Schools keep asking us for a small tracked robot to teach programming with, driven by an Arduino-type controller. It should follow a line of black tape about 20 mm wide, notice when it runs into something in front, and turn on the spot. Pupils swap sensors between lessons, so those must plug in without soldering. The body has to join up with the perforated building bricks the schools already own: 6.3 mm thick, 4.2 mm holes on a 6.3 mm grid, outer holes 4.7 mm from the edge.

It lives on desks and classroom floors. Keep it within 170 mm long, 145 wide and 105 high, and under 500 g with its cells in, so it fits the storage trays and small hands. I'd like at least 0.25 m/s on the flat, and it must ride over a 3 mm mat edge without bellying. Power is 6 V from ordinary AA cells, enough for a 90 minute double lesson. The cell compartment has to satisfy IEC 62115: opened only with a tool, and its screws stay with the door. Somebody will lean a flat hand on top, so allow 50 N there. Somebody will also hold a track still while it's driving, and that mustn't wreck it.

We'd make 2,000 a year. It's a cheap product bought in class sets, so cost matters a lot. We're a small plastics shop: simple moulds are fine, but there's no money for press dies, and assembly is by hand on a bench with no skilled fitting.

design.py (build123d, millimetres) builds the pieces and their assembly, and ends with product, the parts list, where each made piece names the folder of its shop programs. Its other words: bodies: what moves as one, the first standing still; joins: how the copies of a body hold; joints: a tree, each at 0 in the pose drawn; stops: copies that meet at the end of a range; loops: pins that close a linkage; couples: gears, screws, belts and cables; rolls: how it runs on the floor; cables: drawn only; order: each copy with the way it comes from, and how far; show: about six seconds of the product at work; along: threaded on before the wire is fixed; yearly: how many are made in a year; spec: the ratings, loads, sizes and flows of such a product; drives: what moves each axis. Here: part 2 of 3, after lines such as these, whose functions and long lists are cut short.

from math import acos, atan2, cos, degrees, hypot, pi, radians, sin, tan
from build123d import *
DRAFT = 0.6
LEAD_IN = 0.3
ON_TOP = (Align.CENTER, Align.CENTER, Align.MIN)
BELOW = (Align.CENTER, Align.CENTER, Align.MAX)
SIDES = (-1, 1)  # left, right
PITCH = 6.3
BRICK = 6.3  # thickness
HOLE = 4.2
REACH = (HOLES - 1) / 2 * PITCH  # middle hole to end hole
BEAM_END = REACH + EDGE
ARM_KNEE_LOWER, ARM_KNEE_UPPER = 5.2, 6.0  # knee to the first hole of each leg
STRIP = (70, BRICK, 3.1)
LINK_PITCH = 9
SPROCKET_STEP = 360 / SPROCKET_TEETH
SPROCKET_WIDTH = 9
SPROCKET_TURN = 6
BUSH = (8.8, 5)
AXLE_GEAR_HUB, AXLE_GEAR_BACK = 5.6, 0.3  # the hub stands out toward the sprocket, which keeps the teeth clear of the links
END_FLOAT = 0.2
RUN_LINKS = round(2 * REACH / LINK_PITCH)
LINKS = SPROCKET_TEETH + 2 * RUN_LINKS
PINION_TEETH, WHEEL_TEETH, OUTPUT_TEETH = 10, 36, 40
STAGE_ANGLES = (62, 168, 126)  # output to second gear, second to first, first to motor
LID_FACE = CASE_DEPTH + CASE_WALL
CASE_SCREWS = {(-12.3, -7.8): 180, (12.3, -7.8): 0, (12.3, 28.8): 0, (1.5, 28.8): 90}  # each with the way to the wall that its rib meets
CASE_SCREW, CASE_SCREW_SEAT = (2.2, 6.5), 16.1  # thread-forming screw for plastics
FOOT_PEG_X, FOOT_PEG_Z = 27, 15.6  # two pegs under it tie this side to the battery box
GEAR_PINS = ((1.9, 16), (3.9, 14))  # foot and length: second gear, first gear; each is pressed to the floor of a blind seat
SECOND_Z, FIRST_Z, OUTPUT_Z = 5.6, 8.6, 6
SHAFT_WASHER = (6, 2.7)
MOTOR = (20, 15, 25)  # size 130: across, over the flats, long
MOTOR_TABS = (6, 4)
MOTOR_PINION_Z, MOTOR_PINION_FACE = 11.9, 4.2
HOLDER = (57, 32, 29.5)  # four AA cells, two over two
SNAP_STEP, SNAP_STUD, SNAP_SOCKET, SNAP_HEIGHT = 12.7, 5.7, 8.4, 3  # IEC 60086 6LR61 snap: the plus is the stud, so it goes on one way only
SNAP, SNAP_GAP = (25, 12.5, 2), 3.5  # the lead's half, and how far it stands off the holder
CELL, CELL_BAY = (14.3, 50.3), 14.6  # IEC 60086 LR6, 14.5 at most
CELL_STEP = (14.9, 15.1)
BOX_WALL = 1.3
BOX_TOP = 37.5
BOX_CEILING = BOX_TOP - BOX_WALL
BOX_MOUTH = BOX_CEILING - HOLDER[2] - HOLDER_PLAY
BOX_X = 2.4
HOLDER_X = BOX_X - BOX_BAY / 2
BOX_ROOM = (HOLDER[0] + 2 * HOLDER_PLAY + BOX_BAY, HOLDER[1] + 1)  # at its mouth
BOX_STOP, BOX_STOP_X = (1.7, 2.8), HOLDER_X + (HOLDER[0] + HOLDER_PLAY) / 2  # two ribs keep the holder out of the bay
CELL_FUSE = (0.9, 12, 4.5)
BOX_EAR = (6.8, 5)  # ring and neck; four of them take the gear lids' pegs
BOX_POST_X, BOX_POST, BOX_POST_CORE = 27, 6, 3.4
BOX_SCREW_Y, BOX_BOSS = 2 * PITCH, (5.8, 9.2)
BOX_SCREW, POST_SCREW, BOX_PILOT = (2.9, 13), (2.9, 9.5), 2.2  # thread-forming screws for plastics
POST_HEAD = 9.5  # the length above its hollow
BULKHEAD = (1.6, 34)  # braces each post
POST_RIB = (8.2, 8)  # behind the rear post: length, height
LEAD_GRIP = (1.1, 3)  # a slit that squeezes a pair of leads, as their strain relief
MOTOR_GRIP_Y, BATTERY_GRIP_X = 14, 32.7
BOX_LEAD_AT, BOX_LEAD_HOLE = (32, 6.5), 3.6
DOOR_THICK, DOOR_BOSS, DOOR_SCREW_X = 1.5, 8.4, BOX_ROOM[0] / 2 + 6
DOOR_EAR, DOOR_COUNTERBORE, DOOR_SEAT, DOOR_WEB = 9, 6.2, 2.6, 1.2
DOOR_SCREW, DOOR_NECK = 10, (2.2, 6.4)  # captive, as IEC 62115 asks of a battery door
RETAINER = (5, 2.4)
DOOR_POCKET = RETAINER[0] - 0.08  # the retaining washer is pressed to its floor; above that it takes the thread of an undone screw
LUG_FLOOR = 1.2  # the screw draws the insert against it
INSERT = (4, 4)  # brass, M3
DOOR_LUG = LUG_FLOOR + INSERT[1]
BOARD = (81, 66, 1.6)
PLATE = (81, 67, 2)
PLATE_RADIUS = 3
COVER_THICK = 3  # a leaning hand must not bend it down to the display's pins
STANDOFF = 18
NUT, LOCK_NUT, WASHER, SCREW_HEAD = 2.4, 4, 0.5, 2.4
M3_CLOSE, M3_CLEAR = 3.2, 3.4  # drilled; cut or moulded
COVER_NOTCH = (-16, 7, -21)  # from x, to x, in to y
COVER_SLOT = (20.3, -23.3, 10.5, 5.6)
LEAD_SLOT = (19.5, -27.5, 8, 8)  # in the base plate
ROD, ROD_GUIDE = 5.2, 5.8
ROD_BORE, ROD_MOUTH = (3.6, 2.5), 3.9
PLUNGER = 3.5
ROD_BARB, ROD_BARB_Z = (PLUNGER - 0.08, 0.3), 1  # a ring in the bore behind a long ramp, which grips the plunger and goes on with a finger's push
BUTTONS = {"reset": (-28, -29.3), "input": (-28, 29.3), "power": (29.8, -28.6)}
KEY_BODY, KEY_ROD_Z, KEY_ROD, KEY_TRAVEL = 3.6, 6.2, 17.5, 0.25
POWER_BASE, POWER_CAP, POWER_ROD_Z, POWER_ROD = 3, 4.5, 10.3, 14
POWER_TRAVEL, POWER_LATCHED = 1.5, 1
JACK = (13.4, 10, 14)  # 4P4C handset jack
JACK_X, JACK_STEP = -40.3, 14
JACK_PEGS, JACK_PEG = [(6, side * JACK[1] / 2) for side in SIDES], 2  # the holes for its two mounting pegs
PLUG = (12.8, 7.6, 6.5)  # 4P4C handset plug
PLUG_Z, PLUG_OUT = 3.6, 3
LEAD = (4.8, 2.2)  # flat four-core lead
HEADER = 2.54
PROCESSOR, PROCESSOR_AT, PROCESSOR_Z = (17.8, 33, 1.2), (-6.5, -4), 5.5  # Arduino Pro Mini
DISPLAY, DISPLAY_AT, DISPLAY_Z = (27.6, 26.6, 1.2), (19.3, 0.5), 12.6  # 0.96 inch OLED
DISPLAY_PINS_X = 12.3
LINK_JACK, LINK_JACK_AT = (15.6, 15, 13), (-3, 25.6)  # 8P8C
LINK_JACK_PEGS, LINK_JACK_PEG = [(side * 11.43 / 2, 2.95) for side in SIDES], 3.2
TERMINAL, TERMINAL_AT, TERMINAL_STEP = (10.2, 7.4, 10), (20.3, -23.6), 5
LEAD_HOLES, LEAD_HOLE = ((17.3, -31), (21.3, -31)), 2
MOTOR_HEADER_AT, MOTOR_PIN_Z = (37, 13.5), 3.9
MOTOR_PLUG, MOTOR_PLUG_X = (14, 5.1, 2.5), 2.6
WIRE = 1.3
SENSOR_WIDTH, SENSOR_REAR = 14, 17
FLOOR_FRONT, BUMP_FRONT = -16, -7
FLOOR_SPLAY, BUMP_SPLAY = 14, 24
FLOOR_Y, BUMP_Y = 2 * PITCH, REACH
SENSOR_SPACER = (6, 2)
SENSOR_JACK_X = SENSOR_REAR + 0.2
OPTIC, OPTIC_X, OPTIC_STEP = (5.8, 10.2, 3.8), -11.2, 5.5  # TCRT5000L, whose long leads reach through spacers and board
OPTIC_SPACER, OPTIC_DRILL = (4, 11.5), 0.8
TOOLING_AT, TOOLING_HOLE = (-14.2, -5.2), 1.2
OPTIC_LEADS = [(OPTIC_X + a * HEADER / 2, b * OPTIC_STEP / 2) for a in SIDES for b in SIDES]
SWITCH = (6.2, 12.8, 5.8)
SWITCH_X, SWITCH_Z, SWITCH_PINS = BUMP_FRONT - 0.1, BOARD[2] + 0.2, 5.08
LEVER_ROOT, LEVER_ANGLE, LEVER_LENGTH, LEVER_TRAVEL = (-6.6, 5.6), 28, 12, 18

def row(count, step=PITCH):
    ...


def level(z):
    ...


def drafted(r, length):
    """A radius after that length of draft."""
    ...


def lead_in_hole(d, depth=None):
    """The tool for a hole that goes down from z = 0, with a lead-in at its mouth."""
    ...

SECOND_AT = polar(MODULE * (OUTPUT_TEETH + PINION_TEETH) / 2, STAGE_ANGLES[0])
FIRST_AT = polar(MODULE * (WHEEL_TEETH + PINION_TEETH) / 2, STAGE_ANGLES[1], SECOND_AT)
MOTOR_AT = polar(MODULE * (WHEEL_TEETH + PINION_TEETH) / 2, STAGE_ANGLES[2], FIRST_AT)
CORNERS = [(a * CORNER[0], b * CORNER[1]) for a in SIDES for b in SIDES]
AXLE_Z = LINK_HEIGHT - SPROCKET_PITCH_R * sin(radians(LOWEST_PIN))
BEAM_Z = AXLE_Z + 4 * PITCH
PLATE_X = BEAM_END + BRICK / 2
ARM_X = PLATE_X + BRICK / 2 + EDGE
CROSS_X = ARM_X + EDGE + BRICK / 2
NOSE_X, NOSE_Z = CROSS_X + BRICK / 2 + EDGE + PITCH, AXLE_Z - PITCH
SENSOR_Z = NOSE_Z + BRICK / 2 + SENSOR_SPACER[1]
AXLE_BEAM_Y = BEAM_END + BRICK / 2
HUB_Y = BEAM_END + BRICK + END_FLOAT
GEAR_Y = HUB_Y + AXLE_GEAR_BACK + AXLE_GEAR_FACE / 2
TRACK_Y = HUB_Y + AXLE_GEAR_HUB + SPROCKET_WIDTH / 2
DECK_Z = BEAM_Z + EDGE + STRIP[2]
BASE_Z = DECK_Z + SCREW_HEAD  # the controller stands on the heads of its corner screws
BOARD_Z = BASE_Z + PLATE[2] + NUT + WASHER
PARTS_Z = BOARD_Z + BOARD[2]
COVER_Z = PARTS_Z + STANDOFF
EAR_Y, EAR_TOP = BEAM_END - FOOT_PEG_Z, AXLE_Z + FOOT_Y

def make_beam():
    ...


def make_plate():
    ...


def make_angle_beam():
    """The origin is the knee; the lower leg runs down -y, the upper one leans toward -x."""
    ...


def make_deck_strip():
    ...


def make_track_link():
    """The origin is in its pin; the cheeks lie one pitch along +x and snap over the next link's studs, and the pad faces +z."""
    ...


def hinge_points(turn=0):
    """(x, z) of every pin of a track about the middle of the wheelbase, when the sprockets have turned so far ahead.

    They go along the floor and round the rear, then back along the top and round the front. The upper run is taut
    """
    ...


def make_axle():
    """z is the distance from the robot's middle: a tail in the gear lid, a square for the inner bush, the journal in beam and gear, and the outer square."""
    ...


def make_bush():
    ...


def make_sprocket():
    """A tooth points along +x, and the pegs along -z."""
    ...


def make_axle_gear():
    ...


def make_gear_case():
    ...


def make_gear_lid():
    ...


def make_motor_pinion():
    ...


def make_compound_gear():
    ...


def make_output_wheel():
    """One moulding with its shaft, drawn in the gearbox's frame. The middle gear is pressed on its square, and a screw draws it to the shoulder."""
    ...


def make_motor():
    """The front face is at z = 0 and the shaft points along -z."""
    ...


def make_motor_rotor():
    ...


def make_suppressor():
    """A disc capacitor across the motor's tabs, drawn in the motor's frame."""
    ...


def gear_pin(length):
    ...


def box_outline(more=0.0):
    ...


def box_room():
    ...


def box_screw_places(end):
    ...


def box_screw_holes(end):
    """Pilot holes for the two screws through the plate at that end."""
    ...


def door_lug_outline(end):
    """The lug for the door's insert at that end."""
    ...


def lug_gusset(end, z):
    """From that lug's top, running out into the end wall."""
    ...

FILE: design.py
def make_battery_box():
    """Drawn in its place: open below, screwed between the plates, with ears that tie the two gearboxes together and two braced posts for the controller."""
    outside, room, pilots = box_outline(BOX_WALL), box_room(), [box_screw_holes(end) for end in SIDES]
    lug_z, post, pilot = BOX_MOUTH + DOOR_BOSS - DOOR_THICK, BASE_Z - BOX_CEILING, POST_SCREW[1] - PLATE[2] + 0.7
    lugs = Sketch([door_lug_outline(end).face().moved(Pos(Z=lug_z)) for end in SIDES])
    gussets = [lug_gusset(end, lug_z + DOOR_LUG) for end in SIDES]
    with BuildPart() as part:
        extrude(outside.moved(Pos(BOX_X, 0, BOX_MOUTH)), amount=BOX_TOP - BOX_MOUTH, taper=DRAFT)
        with Locations([place for end in SIDES for place in box_screw_places(end)]):
            Cone(drafted(BOX_BOSS[0] / 2, BOX_BOSS[1]), BOX_BOSS[0] / 2, BOX_BOSS[1], align=BELOW)
        extrude(lugs, amount=DOOR_LUG, taper=DRAFT)
        add(gussets)
        with BuildSketch(level(BOX_MOUTH)):
            with GridLocations(2 * FOOT_PEG_X, 2 * EAR_Y, 2, 2):
                Circle(BOX_EAR[0] / 2)
            with GridLocations(2 * FOOT_PEG_X, 0, 2, 1):
                Rectangle(BOX_EAR[1], 2 * EAR_Y)
        extrude(amount=EAR_TOP - BOX_MOUTH, taper=DRAFT)
        with Locations((0, 0, EAR_TOP)), GridLocations(2 * FOOT_PEG_X, 2 * EAR_Y, 2, 2):
            add(lead_in_hole(HOLE), mode=Mode.SUBTRACT)
        with BuildSketch(level(BOX_CEILING)), GridLocations(2 * BOX_POST_X, 0, 2, 1):
            Rectangle(*BULKHEAD)
        extrude(amount=DECK_Z - BOX_CEILING, taper=DRAFT)
        with BuildSketch(level(BOX_TOP)), Locations((BOX_POST_X, 0)):
            Rectangle(POST_RIB[0], BULKHEAD[0], align=(Align.MIN, Align.CENTER))
        extrude(amount=POST_RIB[1], taper=DRAFT)
        with Locations([(BOX_POST_X, side * MOTOR_GRIP_Y, DECK_Z) for side in SIDES] + [Location((BATTERY_GRIP_X, 0, BOX_TOP + POST_RIB[1]), 90)]):
            Box(2 * BULKHEAD[0], *LEAD_GRIP, align=BELOW, mode=Mode.SUBTRACT)
        with Locations([(end * BOX_POST_X, 0, BOX_CEILING) for end in SIDES]):
            Cone(drafted(BOX_POST / 2, post), BOX_POST / 2, post, align=ON_TOP)
            Cone(drafted(BOX_POST_CORE / 2, post - POST_HEAD), BOX_POST_CORE / 2, post - POST_HEAD, align=ON_TOP, mode=Mode.SUBTRACT)
        add(room, mode=Mode.SUBTRACT)
        with Locations(box_screw_places(1)):  # in the bay the bosses keep their full round
            Cone(drafted(BOX_BOSS[0] / 2, BEAM_END - BOX_STOP_X), BOX_BOSS[0] / 2, BEAM_END - BOX_STOP_X, align=BELOW)
        with BuildSketch(level(BOX_CEILING)), Locations([(BOX_STOP_X, side * (BOX_ROOM[1] - BOX_STOP[1] + BOX_WALL / 2) / 2) for side in SIDES]):
            Rectangle(*BOX_STOP, align=(Align.MIN, Align.CENTER))
        extrude(amount=BOX_MOUTH + BOX_WALL - BOX_CEILING, taper=DRAFT)
        add(pilots, mode=Mode.SUBTRACT)
        with Locations([(end * BOX_POST_X, 0, BASE_Z) for end in SIDES]):
            Cone(BOX_PILOT / 2, drafted(BOX_PILOT / 2, pilot), pilot, align=BELOW, mode=Mode.SUBTRACT)
            Cone(BOX_PILOT / 2, POST_SCREW[0] / 2, LEAD_IN, align=BELOW, mode=Mode.SUBTRACT)
        with Locations([(BOX_X + end * DOOR_SCREW_X, 0, lug_z) for end in SIDES]):
            Cylinder(M3_CLEAR / 2, LUG_FLOOR, align=ON_TOP, mode=Mode.SUBTRACT)
            with Locations((0, 0, LUG_FLOOR)):
                Cone(drafted(INSERT[0] / 2, -INSERT[1]), INSERT[0] / 2, INSERT[1], align=ON_TOP, mode=Mode.SUBTRACT)
        with Locations((*BOX_LEAD_AT, BOX_TOP)):
            add(lead_in_hole(BOX_LEAD_HOLE, BOX_WALL), mode=Mode.SUBTRACT)
    return part.part


def make_battery_door():
    outline = box_outline(BOX_WALL)
    screws, pocket = [(end * DOOR_SCREW_X, 0) for end in SIDES], DOOR_BOSS - DOOR_SEAT - DOOR_WEB
    with BuildPart() as part:
        with BuildSketch():
            add(outline)
            SlotCenterToCenter(2 * DOOR_SCREW_X, DOOR_EAR)
        extrude(amount=DOOR_THICK, taper=2 * DRAFT)
        with BuildSketch(), Locations(screws):
            Circle(DOOR_EAR / 2 - 0.1)
        extrude(amount=DOOR_BOSS, taper=2 * DRAFT)
        with Locations(screws):
            Cone(DOOR_COUNTERBORE / 2 + 0.06, DOOR_COUNTERBORE / 2, DOOR_SEAT, align=ON_TOP, mode=Mode.SUBTRACT)
            Hole(M3_CLEAR / 2)
            with Locations((0, 0, DOOR_SEAT + DOOR_WEB)):
                Cone(DOOR_POCKET / 2, drafted(DOOR_POCKET / 2, pocket), pocket, align=ON_TOP, mode=Mode.SUBTRACT)
    return part.part


CELL_PLACES = [(a * CELL_STEP[0] / 2, b * CELL_STEP[1] / 2, a * b) for b in SIDES for a in SIDES]  # y, z, the way its plus points
SNAP_FACE = Plane((HOLDER[0] / 2, 0, -CELL_STEP[1] / 2), x_dir=(0, 1, 0), z_dir=(1, 0, 0))  # in the holder's frame


def snap_studs():
    """A stud at -x and a sprung socket at +x, standing on z = 0."""
    with BuildPart() as part:
        with Locations((-SNAP_STEP / 2, 0)):
            Cylinder(SNAP_STUD / 2, SNAP_HEIGHT, align=ON_TOP)
            chamfer(edges().group_by(Axis.Z)[-1], LEAD_IN)
        with BuildSketch(), Locations((SNAP_STEP / 2, 0)):
            Circle(SNAP_SOCKET / 2)
            Circle(SNAP_STUD / 2 - 0.02, mode=Mode.SUBTRACT)
        extrude(amount=SNAP_HEIGHT)
    return part.part


def make_cell_holder():
    """Two troughs below and two above, each with a stud and a conical spring; the snap's stud and socket stand on its rear end."""
    room, studs = HOLDER[0] - 3, snap_studs()
    with BuildPart() as part:
        Box(*HOLDER)
        fillet(edges().filter_by(Axis.Z), 0.6)
        with BuildSketch(Plane.YZ):
            for y, z, _ in CELL_PLACES:
                with Locations((y, z)):
                    Circle(CELL_BAY / 2)
            with Locations([(0, side * HOLDER[2] / 2) for side in SIDES]):
                Rectangle(HOLDER[1] + 1, HOLDER[2] - CELL_STEP[1] - 5)
        extrude(amount=room / 2, both=True, mode=Mode.SUBTRACT)
        for y, z, way in CELL_PLACES:
            with Locations(Location((way * room / 2, y, z), (0, -way * 90, 0))):
                Cylinder(2.5, 0.5, align=ON_TOP)
            with Locations(Location((-way * room / 2, y, z), (0, way * 90, 0))):
                Cone(4, 2.5, room - CELL[1] - 0.5, align=ON_TOP)
        with Locations(SNAP_FACE):
            add(studs)
    return part.part


def make_battery_snap():
    """The plug on the battery leads, drawn on the holder's end face."""
    studs = snap_studs()
    with BuildPart() as part:
        with BuildSketch(level(SNAP_GAP)):
            SlotOverall(*SNAP[:2])
        extrude(amount=SNAP[2])
        with Locations(Location((0, 0, SNAP_GAP), (0, 180, 0))):
            add(studs)
    return part.part


def make_cell_fuse():
    """A sleeved strap fuse on the snap's plus tab, drawn in the holder's frame."""
    with BuildPart() as part, Locations((HOLDER[0] / 2 + SNAP_GAP + SNAP[2] / 2, -SNAP_STEP / 2, (SNAP[1] - CELL_STEP[1]) / 2)):
        Box(*CELL_FUSE, align=ON_TOP)
    return part.part


def make_cell():
    with BuildPart() as part:
        Cylinder(CELL[0] / 2, CELL[1] - 1.2, align=ON_TOP)
        chamfer(edges().filter_by(GeomType.CIRCLE), 0.45)
        Cylinder(2.55, CELL[1], align=ON_TOP)
    return part.part


# ---------------------------------------------------------------- controller
def make_cover():
    with BuildPart() as part:
        with BuildSketch():
            RectangleRounded(PLATE[0], PLATE[1], PLATE_RADIUS)
            with Locations((COVER_NOTCH[0], COVER_NOTCH[2])):
                Rectangle(COVER_NOTCH[1] - COVER_NOTCH[0], PLATE[1], align=(Align.MIN, Align.MAX), mode=Mode.SUBTRACT)
            fillet(vertices().filter_by_position(Axis.X, *COVER_NOTCH[:2]), 1)
            with Locations(COVER_SLOT[:2]):
                SlotOverall(*COVER_SLOT[2:], mode=Mode.SUBTRACT)
        extrude(amount=COVER_THICK)
        with Locations(CORNERS):
            Hole(M3_CLEAR / 2)
        with Locations(list(BUTTONS.values())):
            Hole(ROD_GUIDE / 2)
    return part.part


def make_base_plate():
    with BuildPart() as part:
        with BuildSketch():
            RectangleRounded(PLATE[0], PLATE[1], PLATE_RADIUS)
            with Locations(LEAD_SLOT[:2]):
                RectangleRounded(*LEAD_SLOT[2:], 1.5, mode=Mode.SUBTRACT)
        extrude(amount=PLATE[2])
        with Locations(CORNERS + [(end * BOX_POST_X, 0) for end in SIDES]):
            Hole(M3_CLEAR / 2)
    return part.part


ROD_PROFILE = [(ROD_MOUTH, 0), (ROD_BORE[0], (ROD_MOUTH - ROD_BORE[0]) / 2), (ROD_BARB[0], ROD_BARB_Z),
               (ROD_BARB[0], ROD_BARB_Z + ROD_BARB[1]), (ROD_BORE[0], ROD_BARB_Z + ROD_BARB[1] + LEAD_IN), ROD_BORE]  # diameter, depth


def button_rod(length):
    with BuildPart() as part:
        Cylinder(ROD / 2, length, align=ON_TOP)
        chamfer(edges().filter_by(GeomType.CIRCLE), LEAD_IN)
        with BuildSketch(Plane.XZ):
            Polygon((0, 0), *[(d / 2, z) for d, z in ROD_PROFILE], (0, ROD_BORE[1]), align=None)
        revolve(axis=Axis.Z, mode=Mode.SUBTRACT)
    return part.part


def make_key_rod():
    return button_rod(KEY_ROD)


def make_power_rod():
    return button_rod(POWER_ROD)


def make_main_board():
    with BuildPart() as part:
        Box(*BOARD, align=ON_TOP)
        with Locations(CORNERS):
            Hole(M3_CLOSE / 2)
        with Locations([(JACK_X, y) for y in row(4, JACK_STEP)]), Locations(JACK_PEGS):
            Hole(JACK_PEG / 2)
        with Locations(LINK_JACK_AT), Locations(LINK_JACK_PEGS):
            Hole(LINK_JACK_PEG / 2)
        with Locations(LEAD_HOLES):
            Hole(LEAD_HOLE / 2)
    return part.part


def sensor_board(front, holes=()):
    with BuildPart() as part:
        with Locations(((front + SENSOR_REAR) / 2, 0)):
            Box(SENSOR_REAR - front, SENSOR_WIDTH, BOARD[2], align=ON_TOP)
        Hole(M3_CLOSE / 2)
        with Locations(Location((SENSOR_JACK_X, 0), 180)), Locations(JACK_PEGS):
            Hole(JACK_PEG / 2)
        for at, d in holes:
            with Locations(at):
                Hole(d / 2)
    return part.part


def make_floor_board():
    return sensor_board(FLOOR_FRONT, [(TOOLING_AT, TOOLING_HOLE), *((at, OPTIC_DRILL) for at in OPTIC_LEADS)])


def make_bump_board():
    return sensor_board(BUMP_FRONT)


# ---------------------------------------------------------------- bought electrical parts; most stand on z = 0
def make_jack():
    """4P4C jack, latch up; the mouth is at x = 0 and faces -x."""
    depth, width, height = JACK
    top = PLUG_Z + PLUG[2] + 0.1
    with BuildPart() as part:
        with Locations((depth / 2, 0)):
            Box(*JACK, align=ON_TOP)
        chamfer(edges().filter_by(Axis.X).group_by(Axis.Z)[-1], 0.3)
        with BuildSketch(Plane.YZ):
            for wide, low, high in ((PLUG[1] + 0.2, PLUG_Z, top), (5.4, top, top + 1.2), (3.4, top, top + 2.8)):
                with Locations((0, (low + high) / 2)):
                    Rectangle(wide, high - low)
        extrude(amount=PLUG[0] - PLUG_OUT + 0.1, mode=Mode.SUBTRACT)
        with Locations((1.2, 0, top)):  # behind the lips on which the latch catches
            Box(PLUG[0] - PLUG_OUT - 1.1, 5.4, 2.8, align=(Align.MIN, Align.CENTER, Align.MIN), mode=Mode.SUBTRACT)
        with BuildSketch(Plane.YZ.offset(depth)):
            with Locations((0, height - 1.7)):
                Rectangle(width - 2, 1)
            with Locations((0, 1.1)):
                Rectangle(width - 2.4, 2.2)
            with Locations((0, 6.2)), GridLocations(1.02, 0, 4, 1):
                Rectangle(0.5, 5)
        extrude(amount=-1.2, mode=Mode.SUBTRACT)
        with Locations(JACK_PEGS):
            Cylinder(JACK_PEG / 2 - 0.07, BOARD[2] + 0.8, align=BELOW)
            Cylinder(1.2, 0.8, align=ON_TOP)
            with Locations((0, 0, 0.8)):
                Cone(1.2, 0.5, 0.7, align=ON_TOP)
    return part.part


def make_plug():
    """4P4C plug, drawn in its jack's frame."""
    top, nose = PLUG_Z + PLUG[2], PLUG[0] - PLUG_OUT
    with BuildPart() as part:
        with Locations((nose - PLUG[0] / 2, 0, PLUG_Z)):
            Box(*PLUG, align=ON_TOP)
        with BuildSketch(Plane.XZ):  # latch
            Polygon((nose - 1, top), (nose - 1, top + 0.7), (1.3, top + 1.8), (1.3, top + 1.1), (nose - 3, top + 0.35), (nose - 3, top), align=None)
        extrude(amount=2.5, both=True)
        with BuildSketch(Plane.XZ):  # its tail
            Polygon((1.3, top + 1.1), (1.3, top + 1.8), (-4.5, top + 3), (-4.5, top + 2.3), align=None)
        extrude(amount=1.5, both=True)
        with BuildSketch(Plane.YZ.offset(-PLUG_OUT)), Locations((0, PLUG_Z + PLUG[2] / 2 + 0.5)):
            RectangleRounded(LEAD[0] + 0.8, LEAD[1] + 0.5, 0.6)
        extrude(amount=6, mode=Mode.SUBTRACT)
    return part.part


def make_link_jack():
    """8P8C jack; its mouth faces +y."""
    with BuildPart() as part:
        Box(*LINK_JACK, align=ON_TOP)
        fillet(edges().filter_by(Axis.X).group_by(Axis.Z)[-1].sort_by(Axis.Y)[0], 2)
        with Locations((0, LINK_JACK[1] / 2, 2.6)):
            Box(11.9, 12, 7, align=(Align.CENTER, Align.MAX, Align.MIN), mode=Mode.SUBTRACT)
            Box(4, 12, 1.6, align=(Align.CENTER, Align.MAX, Align.MAX), mode=Mode.SUBTRACT)
        with Locations((0, -LINK_JACK[1] / 2, LINK_JACK[2])), GridLocations(1.02, 0, 8, 1):  # grooves of the contact wires
            Box(0.5, 11, 1, align=(Align.CENTER, Align.MIN, Align.MAX), mode=Mode.SUBTRACT)
            Box(0.5, 1, LINK_JACK[2] - 3, align=(Align.CENTER, Align.MIN, Align.MAX), mode=Mode.SUBTRACT)
        with Locations(LINK_JACK_PEGS):
            Cylinder(LINK_JACK_PEG / 2 - 0.07, BOARD[2] + 0.8, align=BELOW)
    return part.part


PROCESSOR_END_Y = 6 * HEADER
PROCESSOR_ROWS = ((4, -PROCESSOR_END_Y), (6, PROCESSOR_END_Y))  # the further analogue pins, and the programming header
PROCESSOR_PINS = [(side * 3 * HEADER, y - HEADER / 2) for side in SIDES for y in row(12, HEADER)[::-1]] + [(x, y) for count, y in PROCESSOR_ROWS for x in row(count, HEADER)]


def make_processor():
    with BuildPart() as part:
        with Locations((0, 0, PROCESSOR_Z)):
            Box(*PROCESSOR, align=ON_TOP)
        with Locations([(side * 3 * HEADER, -HEADER / 2) for side in SIDES]):
            Box(2.5, 12 * HEADER, 2.5, align=ON_TOP)
        for count, y in PROCESSOR_ROWS:
            with Locations((0, y)):
                Box(count * HEADER, 2.5, 2.5, align=ON_TOP)
        with Locations(PROCESSOR_PINS):
            Box(0.64, 0.64, PROCESSOR_Z, align=ON_TOP)
        with Locations((0, 0, PROCESSOR_Z + PROCESSOR[2])):
            with Locations((0, -3)):
                Box(7, 7, 1.2, rotation=(0, 0, 45), align=ON_TOP)
            with Locations((0, -12.5)):
                Box(4, 3, 1.5, align=ON_TOP)
            with Locations((-4, 12.6), (0, 12.6), (4, 12.6), (-4.5, 4), (4.5, 4), (-4.5, -10), (4.5, -10)):
                Box(1.3, 2.2, 0.9, align=ON_TOP)
    return part.part


def make_processor_metal():
    """The module's pin ends, chip legs and crystal can."""
    with BuildPart() as part:
        with Locations(PROCESSOR_PINS):
            Cone(0.85, 0.45, 0.7, align=ON_TOP)
            Box(0.6, 0.6, 2.8, align=ON_TOP)
        with Locations((0, -3)), PolarLocations(4.05, 4, 45), GridLocations(0, 0.8, 1, 8):
            Box(1.1, 0.35, 0.6, align=ON_TOP)
        with BuildSketch(), Locations((0.8, 8.5)):
            SlotOverall(11, 4.7)
        extrude(amount=0.6)
        with BuildSketch(), Locations((0.8, 8.5)):
            SlotOverall(10.2, 3.9)
        extrude(amount=3.4)
    return part.part


def make_display():
    with BuildPart() as part:
        with BuildSketch(level(DISPLAY_Z)):
            Rectangle(*DISPLAY[:2])
            with GridLocations(23.5, 22, 2, 2):
                Circle(1.5, mode=Mode.SUBTRACT)
            with Locations((-DISPLAY[0] / 2, 0)):
                Rectangle(4, 14, mode=Mode.SUBTRACT)
        extrude(amount=DISPLAY[2])
        with Locations((DISPLAY_PINS_X, 0)):  # header and socket
            Box(2.5, 4 * HEADER, DISPLAY_Z, align=ON_TOP)
            with GridLocations(0, HEADER, 1, 4):
                Box(0.64, 0.64, DISPLAY_Z + DISPLAY[2] + 2, align=ON_TOP)
    return part.part


def make_display_glass():
    with BuildPart() as part:
        Box(19.6, DISPLAY[1], 0.8, align=ON_TOP)
        with Locations((2, 0)):
            Box(15.6, DISPLAY[1], 1.6, align=ON_TOP)
        with Locations((-11.4, 0)):  # ribbon
            Box(3.2, 13, 0.5, align=ON_TOP)
    return part.part


def make_terminal():
    """Two poles; the wires enter from -y."""
    length, depth, height = TERMINAL
    with BuildPart() as part:
        with BuildSketch(Plane.YZ):
            Polygon((-depth / 2, 0), (depth / 2, 0), (depth / 2, 6.5), (depth / 2 - 0.8, height), (0.9 - depth / 2, height), (-depth / 2, 6.5), align=None)
        extrude(amount=length / 2, both=True)
        with GridLocations(TERMINAL_STEP, 0, 2, 1):
            with Locations((0, 0, height)):
                Hole(1.9, 2.5)
            with Locations((0, 0, height - 2.5)):
                Box(3.6, 0.7, 0.6, align=BELOW, mode=Mode.SUBTRACT)
            with Locations((0, -depth / 2, 1.2)):
                Box(3.4, 9, 4.4, align=ON_TOP, mode=Mode.SUBTRACT)
    return part.part


def switch_body(height, room=0.0):
    with BuildPart() as part:
        Box(6, 6, height, align=ON_TOP)
        chamfer(edges().filter_by(Axis.Z), 0.3)
        if room:
            with Locations((0, 0, height)):
                Hole(PLUNGER / 2 + 0.05, room)
    return part.part


def plunger(foot, top):
    with BuildPart() as part, Locations((0, 0, foot)):
        Cylinder(PLUNGER / 2, top - foot, align=ON_TOP)
    return part.part


def make_key_switch():
    body = switch_body(KEY_BODY, 2 + KEY_TRAVEL)
    with BuildPart() as part:
        add(body)
        with Locations((0, 0, KEY_BODY)), GridLocations(4.2, 4.2, 2, 2):
            Cylinder(0.5, 0.4, align=ON_TOP)
    return part.part


def make_motor_header():
    """Two angled pins that point along +x."""
    with BuildPart() as part:
        Box(2.5, 2 * HEADER, 2.5, align=ON_TOP)
        with GridLocations(0, HEADER, 1, 2):
            Box(0.64, 0.64, MOTOR_PIN_Z + 0.32, align=ON_TOP)
            with Locations((0, 0, MOTOR_PIN_Z)):
                Box(MOTOR_PLUG_X + 5.5, 0.64, 0.64, align=(Align.MIN, Align.CENTER, Align.CENTER))
    return part.part


def make_motor_plug():
    along = (Align.MIN, Align.CENTER, Align.CENTER)
    with BuildPart() as part:
        Box(*MOTOR_PLUG, align=along)
        with GridLocations(0, HEADER, 1, 2):
            Box(6, 0.62, 0.62, align=along, mode=Mode.SUBTRACT)
            with Locations((MOTOR_PLUG[0] - 5, 0)):
                Box(5, 1.7, 1.7, align=along, mode=Mode.SUBTRACT)
    return part.part


def make_optic():
    """TCRT5000L, drawn in its board's frame: it hangs by its leads and looks down."""
    with BuildPart() as part:
        with Locations((OPTIC_X, 0, -OPTIC_SPACER[1])):
            Box(*OPTIC, align=BELOW)
            Box(OPTIC[0], 1, OPTIC[2] + 2.2, align=BELOW)  # the wall between lamp and receiver
            with GridLocations(OPTIC[0] - 0.8, 0, 2, 1):
                Box(0.8, 1.2, 1.6, align=ON_TOP)
            with Locations([(0, side * OPTIC_STEP / 2, -OPTIC[2] - 1) for side in SIDES]):
                Cylinder(1.5, 1, align=ON_TOP)
                Cone(0.7, 1.5, 1.1, align=BELOW)
        with Locations([(*at, -OPTIC_SPACER[1]) for at in OPTIC_LEADS]):
            Cylinder(0.35, OPTIC_SPACER[1] + BOARD[2] + 0.6, align=ON_TOP)
    return part.part


def make_optic_spacer():
    with BuildPart() as part:
        Cylinder(OPTIC_SPACER[0] / 2, OPTIC_SPACER[1], align=BELOW)
        with GridLocations(HEADER, 0, 2, 1):
            Hole(0.42)
    return part.part


def switch_base_outline():
    with BuildSketch() as outline:
        Rectangle(1.6, SWITCH[1], align=(Align.MAX, Align.CENTER))
        with Locations([(-1.7, side * 3.25) for side in SIDES]):
            RectangleRounded(3.2, 3.6, 0.8)
    return outline.sketch


def make_bump_switch():
    """The switch's cap; its frame has the terminal face at x = 0 and the lever toward -x."""
    base = switch_base_outline()
    with BuildPart() as part:
        Box(*SWITCH, align=(Align.MAX, Align.CENTER, Align.CENTER))
        extrude(base, amount=SWITCH[2], both=True, mode=Mode.SUBTRACT)
        with Locations((-SWITCH[0], 2.7)):  # the plunger's way
            Box(4, 3, 3, mode=Mode.SUBTRACT)
        with Locations([(*LEVER_ROOT, side * 2.35) for side in SIDES]):
            Box(1.4, 1.4, 0.9)  # ears for the lever
        with Locations(LEVER_ROOT):
            Cylinder(0.3, 4.6, mode=Mode.SUBTRACT)
    return part.part


def make_bump_switch_base():
    base = switch_base_outline()
    with BuildPart() as part:
        extrude(base, amount=SWITCH[2] / 2, both=True)
        with Locations([(-1.7, side * 3.25) for side in SIDES]):
            Hole(1)
        with GridLocations(0, SWITCH_PINS, 1, 3):
            Box(2.8, 0.9, 0.4, align=(Align.MIN, Align.CENTER, Align.CENTER))
    return part.part


def make_bump_lever():
    """The origin is its root; the leaf runs along +x and is pressed toward +y."""
    with BuildPart() as part:
        with BuildSketch():
            with BuildLine():
                Line((0, 0), (LEVER_LENGTH, 0))
                ThreePointArc((LEVER_LENGTH, 0), (LEVER_LENGTH + 1.7, -1), (LEVER_LENGTH + 3.4, 0.4))
                offset(amount=0.15)
            make_face()
        extrude(amount=1.8, both=True)
        with Locations((6, 0)):
            Box(6, 1, 0.8, mode=Mode.SUBTRACT)
        Cylinder(0.25, 4.5)
    return part.part


def make_bump_plunger():
    with BuildPart() as part:
        with BuildSketch(), Locations((2.6, 0.15 + 1.1)):
            SlotOverall(2.2, 1.2, rotation=90)
        extrude(amount=1.2, both=True)
    return part.part


# ---------------------------------------------------------------- fasteners
def pan_screw(d, length, head, height, point):
    """A cross-recessed pan head; the origin is under the head."""
    with BuildPart() as part:
        with BuildSketch(Plane.XZ):
            with BuildLine():
                Polyline((0, height), (0, -length), (d / 2 - point[0], -length), (d / 2, point[1] - length), (d / 2, 0), (head / 2, 0), (head / 2, 0.45 * height))
                ThreePointArc((head / 2, 0.45 * height), (0.42 * head, 0.8 * height), (0.29 * head, height))
                Line((0.29 * head, height), (0, height))
            make_face()
        revolve(axis=Axis.Z)
        with BuildSketch(Plane.XZ, Plane.YZ):
            Polygon((-0.1 * head, 0.35 * height), (0.1 * head, 0.35 * height), (0.27 * head, height), (-0.27 * head, height), align=None)
        extrude(amount=0.06 * head, both=True, mode=Mode.SUBTRACT)
    return part.part


def m3_screw(length):
    return pan_screw(3, length, 5.6, SCREW_HEAD, (0.35, 0.35))


def make_door_screw():
    """Necked under the head, so that it slides in its retaining washer."""
    screw = m3_screw(DOOR_SCREW)
    with BuildPart() as part:
        add(screw)
        with BuildSketch():
            Circle(M3_CLEAR / 2)
            Circle(DOOR_NECK[0] / 2, mode=Mode.SUBTRACT)
        extrude(amount=-DOOR_NECK[1], mode=Mode.SUBTRACT)
    return part.part


def tapping_screw(d, length):
    return pan_screw(d, length, round(1.9 * d, 1), round(0.83 * d, 1), (0.4 * d, 0.8 * d))


def hexagon(height):
    """5.5 over the flats, tapped M3 right through."""
    with BuildPart() as part:
        with BuildSketch():
            RegularPolygon(2.75, 6, major_radius=False)
        extrude(amount=height)
        Hole(1.5)
    return part.part


def make_lock_nut():
    nut = hexagon(NUT)
    with BuildPart() as part:
        add(nut)
        with Locations((0, 0, NUT)):
            Cone(2.6, 2.2, LOCK_NUT - NUT, align=ON_TOP)
        Hole(1.5)
    return part.part


def make_insert():
    with BuildPart() as part:
        Cylinder(INSERT[0] / 2, INSERT[1], align=BELOW)
        Hole(1.5)
    return part.part


def sleeve(outside, bore, height):
    with BuildPart() as part:
        Cylinder(outside / 2, height, align=ON_TOP)
        Hole(bore / 2)
    return part.part


# ---------------------------------------------------------------- placing
def frame(origin, x, z):
    return Plane(origin, x_dir=x, z_dir=z).location


def across(x, y, z, turn=0):
    """Lays a piece's z across the robot; turn is seen from the left."""
    return Pos(x, y, z) * Rot(90, 0, 0) * Rot(0, 0, turn)


def outward(side):
    """After across, turns a piece's +z away from the robot's middle."""
    return Rot(90 + 90 * side, 0, 0)


def meshing(angle, teeth, mate_teeth, toward):
    """The angle of the gear that lies that way from one at this angle."""
    return toward + 180 + 180 / mate_teeth - (angle - toward) * teeth / mate_teeth


def gearbox(side):
    return frame((0, side * BEAM_END, AXLE_Z), (side, 0, 0), (0, -side, 0))


def gear_train(side):
    """Places of the output wheel, second gear, first gear and motor pinion."""
    output = -side * SPROCKET_TURN
    second = meshing(output, OUTPUT_TEETH, PINION_TEETH, STAGE_ANGLES[0])
    first = meshing(second, WHEEL_TEETH, PINION_TEETH, STAGE_ANGLES[1])
    pinion = meshing(first, WHEEL_TEETH, PINION_TEETH, STAGE_ANGLES[2])
    rows = (((0, 0), OUTPUT_Z, output), (SECOND_AT, SECOND_Z, second), (FIRST_AT, FIRST_Z, first), (MOTOR_AT, MOTOR_PINION_Z, pinion))
    return [gearbox(side) * Location((*at, z), angle) for at, z, angle in rows]


def motor_place(side):
    return gearbox(side) * Pos(*MOTOR_AT, LID_FACE)


def link_places(side):
    pins = [Vector(x, side * TRACK_Y, AXLE_Z + z) for x, z in hinge_points()]
    ways = [b - a for a, b in zip(pins, pins[1:] + pins[:1])]
    return [frame(pin, way, (way.Z, 0, -way.X)) for pin, way in zip(pins, ways)]


def link_bends(turn=0):
    """The angle by which each link is bent from the one before, toward the wheels."""
    pins = hinge_points(turn)
    headings = [degrees(atan2(b[1] - a[1], b[0] - a[0])) for a, b in zip(pins, pins[1:] + pins[:1])]
    return [(heading - before + 180) % 360 - 180 for before, heading in zip(headings[-1:] + headings, headings)]


def sensor_place(y, splay):
    return Location((-NOSE_X - PITCH, y, SENSOR_Z), -splay if y > 0 else splay)


def on_board(at, z=0):
    return Pos(*at, PARTS_Z + z)


def point(place, *at):
    return list((place * Pos(*at)).position)


def way(place, *along):
    return list((place * Pos(*along)).position - place.position)


FLOOR_PLACES = [sensor_place(side * FLOOR_Y, FLOOR_SPLAY) for side in SIDES]
BUMP_PLACES = [sensor_place(side * BUMP_Y, BUMP_SPLAY) for side in SIDES]
SENSOR_PLACES = [BUMP_PLACES[0], *FLOOR_PLACES, BUMP_PLACES[1]]  # left to right
JACK_PLACES = [on_board((JACK_X, y)) for y in row(4, JACK_STEP)] + [place * Location((SENSOR_JACK_X, 0, BOARD[2]), 180) for place in SENSOR_PLACES]
SWITCH_PLACES = [place * Pos(SWITCH_X, 0, SWITCH_Z) * Rot(90 + 90 * side, 0, 0) for place, side in zip(BUMP_PLACES, SIDES)]
LEVER_PLACES = [place * Location((*LEVER_ROOT, 0), -90 - LEVER_ANGLE) for place in SWITCH_PLACES]
HEADER_PLACES = [on_board((MOTOR_HEADER_AT[0], side * MOTOR_HEADER_AT[1])) for side in SIDES]
AXLE_PLACES = [(side, x) for side in SIDES for x in (-REACH, REACH)]  # left front, left rear, right front, right rear
HOLDER_PLACE = Pos(HOLDER_X, 0, BOX_MOUTH + HOLDER[2] / 2)

if __name__ == "__main__":
    beam, plate, angle_beam, strip = make_beam(), make_plate(), make_angle_beam(), make_deck_strip()
    link, sprocket, axle_gear, axle, bush = make_track_link(), make_sprocket(), make_axle_gear(), make_axle(), make_bush()
    case, lid, motor, rotor = make_gear_case(), make_gear_lid(), make_motor(), make_motor_rotor()
    pinion, compound, output_wheel, suppressor = make_motor_pinion(), make_compound_gear(), make_output_wheel(), make_suppressor()
    long_pin, short_pin = (gear_pin(length) for _, length in GEAR_PINS)
    case_screw, box_screw, post_screw = tapping_screw(*CASE_SCREW), tapping_screw(*BOX_SCREW), tapping_screw(*POST_SCREW)
    door_screw, cover_screw, corner_screw, sensor_screw = make_door_screw(), m3_screw(8), m3_screw(14), m3_screw(16)
    nut, lock_nut, standoff, insert = hexagon(NUT), make_lock_nut(), hexagon(STANDOFF), make_insert()
    washer, spacer = sleeve(7, M3_CLOSE, WASHER), sleeve(SENSOR_SPACER[0], M3_CLOSE, SENSOR_SPACER[1])
    shaft_washer, retainer = sleeve(*SHAFT_WASHER, WASHER), sleeve(*RETAINER, WASHER)
    cell, jack, plug, header, motor_plug = make_cell(), make_jack(), make_plug(), make_motor_header(), make_motor_plug()
    key_switch, key_plunger, key_rod = make_key_switch(), plunger(KEY_BODY - 2, KEY_ROD_Z + ROD_BORE[1]), make_key_rod()
    floor_board, optic, optic_spacer, bump_board = make_floor_board(), make_optic(), make_optic_spacer(), make_bump_board()
    switch, switch_base, lever, switch_plunger = make_bump_switch(), make_bump_switch_base(), make_bump_lever(), make_bump_plunger()
    upside_down, door_z, keys = Rot(180, 0, 0), BOX_MOUTH - DOOR_THICK, [BUTTONS["reset"], BUTTONS["input"]]
    door_bosses = [Pos(BOX_X + end * DOOR_SCREW_X, 0, door_z) for end in SIDES]
    shaft_ends = [across(0, side * (HUB_Y + AXLE_GEAR_HUB), AXLE_Z) * outward(side) for side in SIDES]
    assembly = Compound(children=[
        *[across(0, side * REACH, BEAM_Z) * beam for side in SIDES],  # Beam
        *[across(0, side * AXLE_BEAM_Y, AXLE_Z) * beam for side in SIDES],  # Beam
        frame((-CROSS_X, 0, NOSE_Z), (0, 1, 0), (1, 0, 0)) * beam,  # Beam-5
        *[frame((end * PLATE_X, 0, BEAM_Z - PITCH), (0, end, 0), (-1, 0, 0)) * plate for end in SIDES],  # Plate
        frame((-NOSE_X, 0, NOSE_Z), (0, 1, 0), (0, 0, 1)) * plate,  # Plate-3
        *[across(-ARM_X, side * REACH, BEAM_Z + ARM_KNEE_LOWER) * angle_beam for side in SIDES],  # Angle beam
        *[Pos(0, side * REACH, DECK_Z - STRIP[2] / 2) * strip for side in SIDES],  # Deck strip
        *[Location((end * PLATE_X, 0, DECK_Z - STRIP[2] / 2), 90) * strip for end in SIDES],  # Deck strip
        *[place * link for side in SIDES for place in link_places(side)],  # Track link
        *[across(x, side * TRACK_Y, AXLE_Z, SPROCKET_TURN) * outward(side) * sprocket for side, x in AXLE_PLACES],  # Sprocket
        *[across(x, side * GEAR_Y, AXLE_Z, SPROCKET_TURN) * outward(side) * axle_gear for side, x in AXLE_PLACES],  # Axle gear
        *[across(0, side * GEAR_Y, AXLE_Z, -SPROCKET_TURN) * outward(side) * axle_gear for side in SIDES],  # Axle gear
        *[across(x, 0, AXLE_Z, SPROCKET_TURN) * outward(side) * axle for side, x in AXLE_PLACES],  # Axle
        *[across(x, side * (TRACK_Y + (SPROCKET_WIDTH + BUSH[1]) / 2), AXLE_Z, SPROCKET_TURN) * bush for side, x in AXLE_PLACES],  # Bush
        *[across(x, side * (BEAM_END - END_FLOAT - BUSH[1] / 2), AXLE_Z, SPROCKET_TURN) * bush for side, x in AXLE_PLACES],  # Bush
        *[gearbox(side) * case for side in SIDES],  # Gear case
        *[gearbox(side) * lid for side in SIDES],  # Gear lid
        *[gearbox(side) * Pos(*at, CASE_SCREW_SEAT) * case_screw for side in SIDES for at in CASE_SCREWS],  # Case screw
        *[gearbox(side) * Pos(*SECOND_AT, GEAR_PINS[0][0]) * long_pin for side in SIDES],  # Long gear pin
        *[gearbox(side) * Pos(*FIRST_AT, GEAR_PINS[1][0]) * short_pin for side in SIDES],  # Short gear pin
        *[gear_train(side)[0] * Pos(Z=-OUTPUT_Z) * output_wheel for side in SIDES],  # Output wheel
        *[place * shaft_washer for place in shaft_ends],  # Shaft washer
        *[place * Pos(Z=WASHER) * case_screw for place in shaft_ends],  # Shaft screw
        *[gear_train(side)[stage] * compound for stage in (1, 2) for side in SIDES],  # Compound gear
        *[gear_train(side)[3] * pinion for side in SIDES],  # Motor pinion
        *[motor_place(side) * motor for side in SIDES],  # Motor
        *[motor_place(side) * rotor for side in SIDES],  # Motor rotor
        *[motor_place(side) * suppressor for side in SIDES],  # Suppressor
        make_battery_box(),  # Battery box-1
        *[place * Pos(Z=BRICK) * washer for end in SIDES for place in box_screw_places(end)],  # Steel washer
        *[place * Pos(Z=BRICK + WASHER) * box_screw for end in SIDES for place in box_screw_places(end)],  # Box screw
        Pos(BOX_X, 0, door_z) * make_battery_door(),  # Battery door-1
        *[place * Pos(Z=DOOR_BOSS + DOOR_LUG) * insert for place in door_bosses],  # Door insert
        *[place * Pos(Z=DOOR_SEAT) * upside_down * door_screw for place in door_bosses],  # Door screw
        *[place * Pos(Z=DOOR_SEAT + DOOR_WEB) * retainer for place in door_bosses],  # Retaining washer
        HOLDER_PLACE * make_cell_holder(),  # Cell holder-1
        HOLDER_PLACE * SNAP_FACE.location * make_battery_snap(),  # Battery snap-1
        HOLDER_PLACE * make_cell_fuse(),  # Cell fuse-1
        *[HOLDER_PLACE * Location((plus * (HOLDER[0] / 2 - 2 - CELL[1]), y, z), (0, plus * 90, 0)) * cell for y, z, plus in CELL_PLACES],  # Cell
        Pos(0, 0, BASE_Z) * make_base_plate(),  # Base plate-1
        *[Pos(end * BOX_POST_X, 0, BASE_Z + PLATE[2]) * post_screw for end in SIDES],  # Post screw
        *[Pos(*at, BASE_Z) * upside_down * corner_screw for at in CORNERS],  # Corner screw
        *[Pos(*at, BASE_Z + PLATE[2]) * nut for at in CORNERS],  # Nut
        *[Pos(*at, BOARD_Z - WASHER) * washer for at in CORNERS],  # Nylon washer
        Pos(0, 0, BOARD_Z) * make_main_board(),  # Main board-1
        *[on_board(at) * standoff for at in CORNERS],  # Standoff
        Pos(0, 0, COVER_Z) * make_cover(),  # Cover-1
        *[Pos(*at, COVER_Z + COVER_THICK) * cover_screw for at in CORNERS],  # Cover screw
        *[place * jack for place in JACK_PLACES],  # Jack
        *[place * plug for place in JACK_PLACES],  # Plug
        on_board(LINK_JACK_AT) * make_link_jack(),  # Link jack-1
        on_board(PROCESSOR_AT) * make_processor(),  # Processor module-1
        on_board(PROCESSOR_AT, PROCESSOR_Z + PROCESSOR[2]) * make_processor_metal(),  # Processor pins-1
        on_board(DISPLAY_AT) * make_display(),  # Display module-1
        on_board(DISPLAY_AT, DISPLAY_Z + DISPLAY[2]) * make_display_glass(),  # Display glass-1
        on_board(TERMINAL_AT) * make_terminal(),  # Terminal-1
        *[place * header for place in HEADER_PLACES],  # Motor header
        *[place * Pos(MOTOR_PLUG_X, 0, MOTOR_PIN_Z) * motor_plug for place in HEADER_PLACES],  # Motor plug
        *[on_board(at) * key_switch for at in keys],  # Key switch
        *[on_board(at) * key_plunger for at in keys],  # Key plunger
        *[on_board(at, KEY_ROD_Z) * key_rod for at in keys],  # Key rod
        on_board(BUTTONS["power"]) * switch_body(POWER_BASE),  # Power switch-1
        on_board(BUTTONS["power"], POWER_BASE) * switch_body(POWER_CAP, POWER_CAP),  # Power switch cap-1
        on_board(BUTTONS["power"]) * plunger(POWER_BASE + POWER_TRAVEL, POWER_ROD_Z + ROD_BORE[1]),  # Power plunger-1
        on_board(BUTTONS["power"], POWER_ROD_Z) * make_power_rod(),  # Power rod-1
        *[place * floor_board for place in FLOOR_PLACES],  # Floor board
        *[place * optic for place in FLOOR_PLACES],  # Floor sensor
        *[place * Pos(OPTIC_X, side * OPTIC_STEP / 2) * optic_spacer for place in FLOOR_PLACES for side in SIDES],  # Lead spacer
        *[place * bump_board for place in BUMP_PLACES],  # Bump board
        *[place * switch for place in SWITCH_PLACES],  # Bump switch
        *[place * switch_base for place in SWITCH_PLACES],  # Bump switch base
        *[place * lever for place in LEVER_PLACES],  # Bump lever
        *[place * switch_plunger for place in LEVER_PLACES],  # Bump plunger
        *[place * Pos(Z=-SENSOR_SPACER[1]) * spacer for place in SENSOR_PLACES],  # Sensor spacer
        *[place * Pos(Z=BOARD[2]) * sensor_screw for place in SENSOR_PLACES],  # Sensor screw
        *[place * Pos(Z=-SENSOR_SPACER[1] - BRICK - WASHER) * washer for place in SENSOR_PLACES],  # Steel washer
        *[place * Pos(Z=-SENSOR_SPACER[1] - BRICK - WASHER) * upside_down * lock_nut for place in SENSOR_PLACES],  # Lock nut
    ])

# ---------------------------------------------------------------- the product
X, Y, Z = Vector(1, 0, 0), Vector(0, 1, 0), Vector(0, 0, 1)
SIDE_NAMES = ("left", "right")
ORANGE, CYAN, BLACK, GREY, WHITE, RED = "#ff9800 plastic", "#12b8ee plastic", "#17181c plastic", "#b4b2b6 plastic", "#eeecea plastic", "#f01818 plastic"
MOTOR_RPM, MOTOR_STALL, EFFICIENCY = 9600, 0.0042, 0.66  # free at 6 V; N m at 1 A; four meshes from motor to sprocket, 0.9 each


def copies(name, *numbers):
    return [f"{name}-{n}" for n in numbers]


def span(name, first, last):
    return copies(name, *range(first, last + 1))


def made(name, material, finish):
    return {name: {"folder": name.lower().replace(" ", "_"), "material": material, "finish": finish}}


def bought(name, what, finish=None, grams=None, **more):
    return {name: {"bought": what, **({"finish": finish} if finish else {}), **({"grams": grams} if grams else {}), **more}}


def put(names, toward=None, travel=30):
    names = [names] if isinstance(names, str) else names
    return {"put": names, "from": list(toward), "travel": travel} if toward else {"put": names}


def hinge(name, at, axis, **more):
    return {"name": name, "type": "hinge", "on": "frame", "moves": name, "at": list(at), "axis": list(axis), **more}


def cable(d, finish, points, first, last):
    """A lead through points, which leaves and arrives along first and last."""
    points = [Vector(p) for p in points]
    ways = [first, *(((c - b).normalized() + (b - a).normalized()).normalized() for a, b, c in zip(points, points[1:], points[2:])), last]
    return {"d": d, "finish": finish, "through": [["frame", list(p), list(w)] for p, w in zip(points, ways)]}


def side_by_side(points, wide, shifts):
    """Parallel courses, which start apart along wide and follow the twist of the way."""
    points, widths = [Vector(p) for p in points], []
    for k in range(len(points)):
        along = (points[min(k + 1, len(points) - 1)] - points[max(k - 1, 0)]).normalized()
        wide = (wide - along * wide.dot(along)).normalized()
        widths.append(wide)
    return [[p + w * shift for p, w in zip(points, widths)] for shift in shifts]


def sensor_lead(k):
    """From the k-th front jack down between the arms, round a loop of slack under the front plate, into its sensor."""
    course = [
        [(-51, -21, 72), (-56, -20.5, 63), (-54, -19, 48), (-48, -18, 33), (-41, -18, 25), (-36, -19.5, 18), (-42, -22, 12), (-47.5, -22.5, 18), (-49, -22, 27)],
        [(-51, -7.5, 72), (-54.5, -8.5, 63), (-53, -10, 48), (-48, -12.5, 33), (-41, -12.6, 25), (-36, -12, 18), (-42, -9, 12), (-47.5, -7.6, 18), (-49, -7.4, 27)],
        [(-50, 5, 72), (-53, 1, 63), (-52, -2, 48), (-48, -2.5, 33), (-42, 0, 25), (-37, 7.5, 19), (-42, 9.5, 12), (-47.5, 8, 18), (-49, 7.4, 27)],
        [(-50, 19, 72), (-53, 15, 63), (-51, 7.5, 49), (-47.5, 3, 35), (-42, 7, 26), (-36, 15, 20), (-41, 20, 13), (-47.5, 21, 18), (-49, 21, 27)],
    ][k]
    start, end = JACK_PLACES[k], JACK_PLACES[4 + k]
    z = PLUG_Z + PLUG[2] / 2 + 0.5
    shifts = row(3, (LEAD[0] - LEAD[1]) / 2)
    leads = []
    for shift, middle in zip(shifts, side_by_side(course, Y, shifts)):
        ends = [point(start, x, shift, z) for x in (1, -PLUG_OUT)], [point(end, x, -shift, z) for x in (-PLUG_OUT, 1)]
        leads.append(cable(LEAD[1], "#efe2d6 plastic", [*ends[0], *middle, *ends[1]], -X, Vector(way(end, 1, 0, 0))))
    return leads


def motor_leads(side):
    """From the motor's tabs through their slit in the bulkhead, under the rear plate and round a curl, into the plug on the side where its tail lies."""
    out = -side
    grip = [(BOX_POST_X + x, out * MOTOR_GRIP_Y, DECK_Z - LEAD_GRIP[1] + WIRE) for x in (-3.5, 0, 2)]
    under = [(33.3, out * 18.5, 54.5), (33.5, out * 25, 45), (34.6, out * 26.8, 33), (38, out * 27, 26), (42, out * 26.5, 22), (46.5, out * 25.5, 25), (47.2, out * 24, 34)]
    if out > 0:
        curl = [(47.5, 19, 49), (50, 17, 60), (53.5, 17.5, 65), (56.5, 13.5, 64), (54, 11, 60), (50.5, 12.5, 60.5), (51, 13.5, 65), (56, 13.5, 67)]
    else:
        curl = [(47.5, -24, 45), (51, -24.5, 54), (55, -24.5, 57.5), (57, -28, 55.5), (53.5, -29, 52), (50, -26, 53.5), (50, -20, 60), (55.5, -14.5, 66)]
    course = [*grip, *under, *curl]
    plug_place = HEADER_PLACES[out > 0] * Pos(MOTOR_PLUG_X + MOTOR_PLUG[0], 0, MOTOR_PIN_Z)
    leads = []
    for pole, colour, middle in zip(SIDES, (RED, BLACK), side_by_side(course, Z, row(2, WIRE))):
        tab = [point(motor_place(side), pole * MOTOR_TABS[0], MOTOR_TABS[1], MOTOR[2] + z) for z in (3, 4.5)]
        tab.append(Vector(tab[-1]) + (3, out * 3.3, 2.5 + pole))
        over = [(x, out * MOTOR_GRIP_Y + pole * WIRE / 2, BASE_Z - 1.5) for x in (5, 17) if side > 0]  # the other motor
        leads.append(cable(WIRE, colour, [*tab, *over, *middle, *(point(plug_place, x, pole * HEADER / 2, 0) for x in (1, -3))], Y * out, -X))
    return leads


def battery_lead(k):
    """From the snap or its fuse round a loop of slack in the bay, through box, slit, base plate and board, and over into the terminal."""
    pole, (x, y) = SIDES[k], LEAD_HOLES[k]
    hole_x, hole_y, apart = *BOX_LEAD_AT, pole * WIRE / 2
    tab = point(HOLDER_PLACE * SNAP_FACE.location, (SNAP_STEP / 4, 1 - (SNAP_STEP + CELL_FUSE[1]) / 2)[k], SNAP[1] / 2 + k * CELL_FUSE[2], SNAP_GAP + SNAP[2] / 2)
    across_bay = [] if k else [(31, 0.5, 22.5), (29.8, -6, 23.5)]
    slack = [(30.5 + apart, bay_y, z) for bay_y, z in ((-10, 29), (-5.5, 33.5), (-1, 29), (4.5, 24), (9, 27.5))] + [(hole_x + apart, hole_y, z) for z in (34.5, BOX_TOP)]
    grip = [(BATTERY_GRIP_X, grip_y, BOX_TOP + POST_RIB[1] - LEAD_GRIP[1] + WIRE - apart) for grip_y in (1.8, 0, -6)]
    rise = [(31.5, -15, 44.5 - apart), (27 + apart, -21.5, 47.5 - apart), (22 + pole, -26.5, 56), (x + 0.5, y + 2, BASE_Z + 0.5), (x, y, BOARD_Z - 0.5), (x, y, PARTS_Z + 0.5)]
    entry = [(TERMINAL_AT[0] + pole * TERMINAL_STEP / 2, entry_y, PARTS_Z + 3.8) for entry_y in (y + 3.5, TERMINAL_AT[1])]
    return cable(WIRE, (BLACK, RED)[k], [tab, *across_bay, *slack, *grip, *rise, *entry], Z, Y)


def side_steps(k):
    """One side's gearbox, beams, axles and axle gears; k is 0 on the left and 1 on the right."""
    name, n, out = SIDE_NAMES[k], k + 1, Y * SIDES[k]
    pair = (2 * k + 1, 2 * k + 2)
    return [
        {"group": f"{name} motor", "steps": [put(f"Gear lid-{n}"), put([f"Motor-{n}", f"Motor rotor-{n}"], -out, 40), put(f"Suppressor-{n}", -out, 10), put(f"Motor pinion-{n}", out, 10)]},
        {"group": f"{name} axles", "steps": [put(f"Beam-{3 + k}"), put(copies("Axle", *pair), out, 30), put(copies("Bush", *(4 + p for p in pair)), -out, 20)]},
        {"group": f"{name} side", "steps": [
            put(f"Gear case-{n}"), put([f"Long gear pin-{n}", f"Short gear pin-{n}"], -out, 20), put(f"Output wheel-{n}", -out, 35),
            put(f"Compound gear-{n}", -out, 15), put(f"Compound gear-{3 + k}", -out, 15), put(f"@{name} motor", -out, 15),
            put(span("Case screw", 4 * k + 1, 4 * k + 4), -out, 15), put(f"Beam-{n}", Z, 20), put(f"@{name} axles", out, 35),
            put(f"Axle gear-{5 + k}", out, 10), put(f"Shaft washer-{n}", out, 5), put(f"Shaft screw-{n}", out, 10), put(copies("Axle gear", *pair), out, 25)]},
    ]


def track_steps(k):
    """A track is snapped together round its two sprockets, each link on the studs of the one before, and slides on the axles with them."""
    name, out, pair = f"{SIDE_NAMES[k]} track", Y * SIDES[k], (2 * k + 1, 2 * k + 2)
    slants = [Rot(0, (bend - SPROCKET_STEP) / 2, 0) for bend in link_bends()[1:] + link_bends()[:1]]  # on the straight runs, so that its cheeks pass the next pad
    links = [put(link, way(place * slant, 0, 0, 1), 12) for link, place, slant in zip(TRACKS[k], link_places(SIDES[k]), slants)]
    steps = [put(copies("Sprocket", *pair)), *links[RUN_LINKS + 1::-1], *links[:RUN_LINKS + 1:-1]]  # it is closed on the sprocket, where the pads fan out
    return [{"group": name, "steps": steps}, put(f"@{name}", out, 25), put(copies("Bush", *pair), out, 10)]


def driving(turn, **more):
    move = {"roll": turn * TRACK_RATE, **{f"{name} drive": -turn for name in SIDE_NAMES}}
    for n, (bend, drawn) in enumerate(zip(link_bends(turn)[1:], link_bends()[1:]), 2):
        move |= {f"{name} link {n}": round(bend - drawn, 3) for name in SIDE_NAMES}
    return {"move": move | more, "seconds": 0.2, "steady": True}


def sensor_steps(k):
    """The k-th sensor from the left is soldered up, and screwed to the nose plate."""
    n, down = 1 + k // 2, -Z
    if k in (1, 2):
        parts = [put(f"Floor board-{n}"), put(copies("Lead spacer", 2 * n - 1, 2 * n), down, 10), put(f"Floor sensor-{n}", down, 20)]
    else:
        parts = [put(f"Bump board-{n}"), put([f"{part}-{n}" for part in ("Bump switch", "Bump switch base", "Bump lever", "Bump plunger")], Z, 10)]
    return [{"group": f"sensor {k + 1}", "steps": [*parts, put(f"Jack-{5 + k}", Z, 10)]}, put(f"Sensor spacer-{k + 1}", Z, 10),
            put(f"@sensor {k + 1}", Vector(way(SENSOR_PLACES[k], -1, 0, 0)), 40), put(f"Sensor screw-{k + 1}", Z, 20),
            put(f"Steel washer-{5 + k}", down, 8), put(f"Lock nut-{k + 1}", down, 8)]


TRACK_RATE = LINK_PITCH / SPROCKET_STEP  # mm a degree
SHOW_TURN, SHOW_STEP = 180, 15
TRACKS = [span("Track link", LINKS * k + 1, LINKS * (k + 1)) for k in range(2)]
SENSOR_BOARDS = ("Bump board-1", "Floor board-1", "Floor board-2", "Bump board-2")
ON_MAIN_BOARD = [*span("Jack", 1, 4), "Link jack-1", "Processor module-1", "Display module-1", "Terminal-1", *span("Motor header", 1, 2), *span("Key switch", 1, 2), "Power switch-1"]
BUTTON_PARTS = {"reset": ("Key plunger-1", "Key rod-1", "Key switch-1", KEY_TRAVEL), "input": ("Key plunger-2", "Key rod-2", "Key switch-2", KEY_TRAVEL), "power": ("Power plunger-1", "Power rod-1", "Power switch-1", POWER_TRAVEL)}
bodies, joints, loops, couples, joins = {"frame": ["Beam-1"]}, [], [], [], []
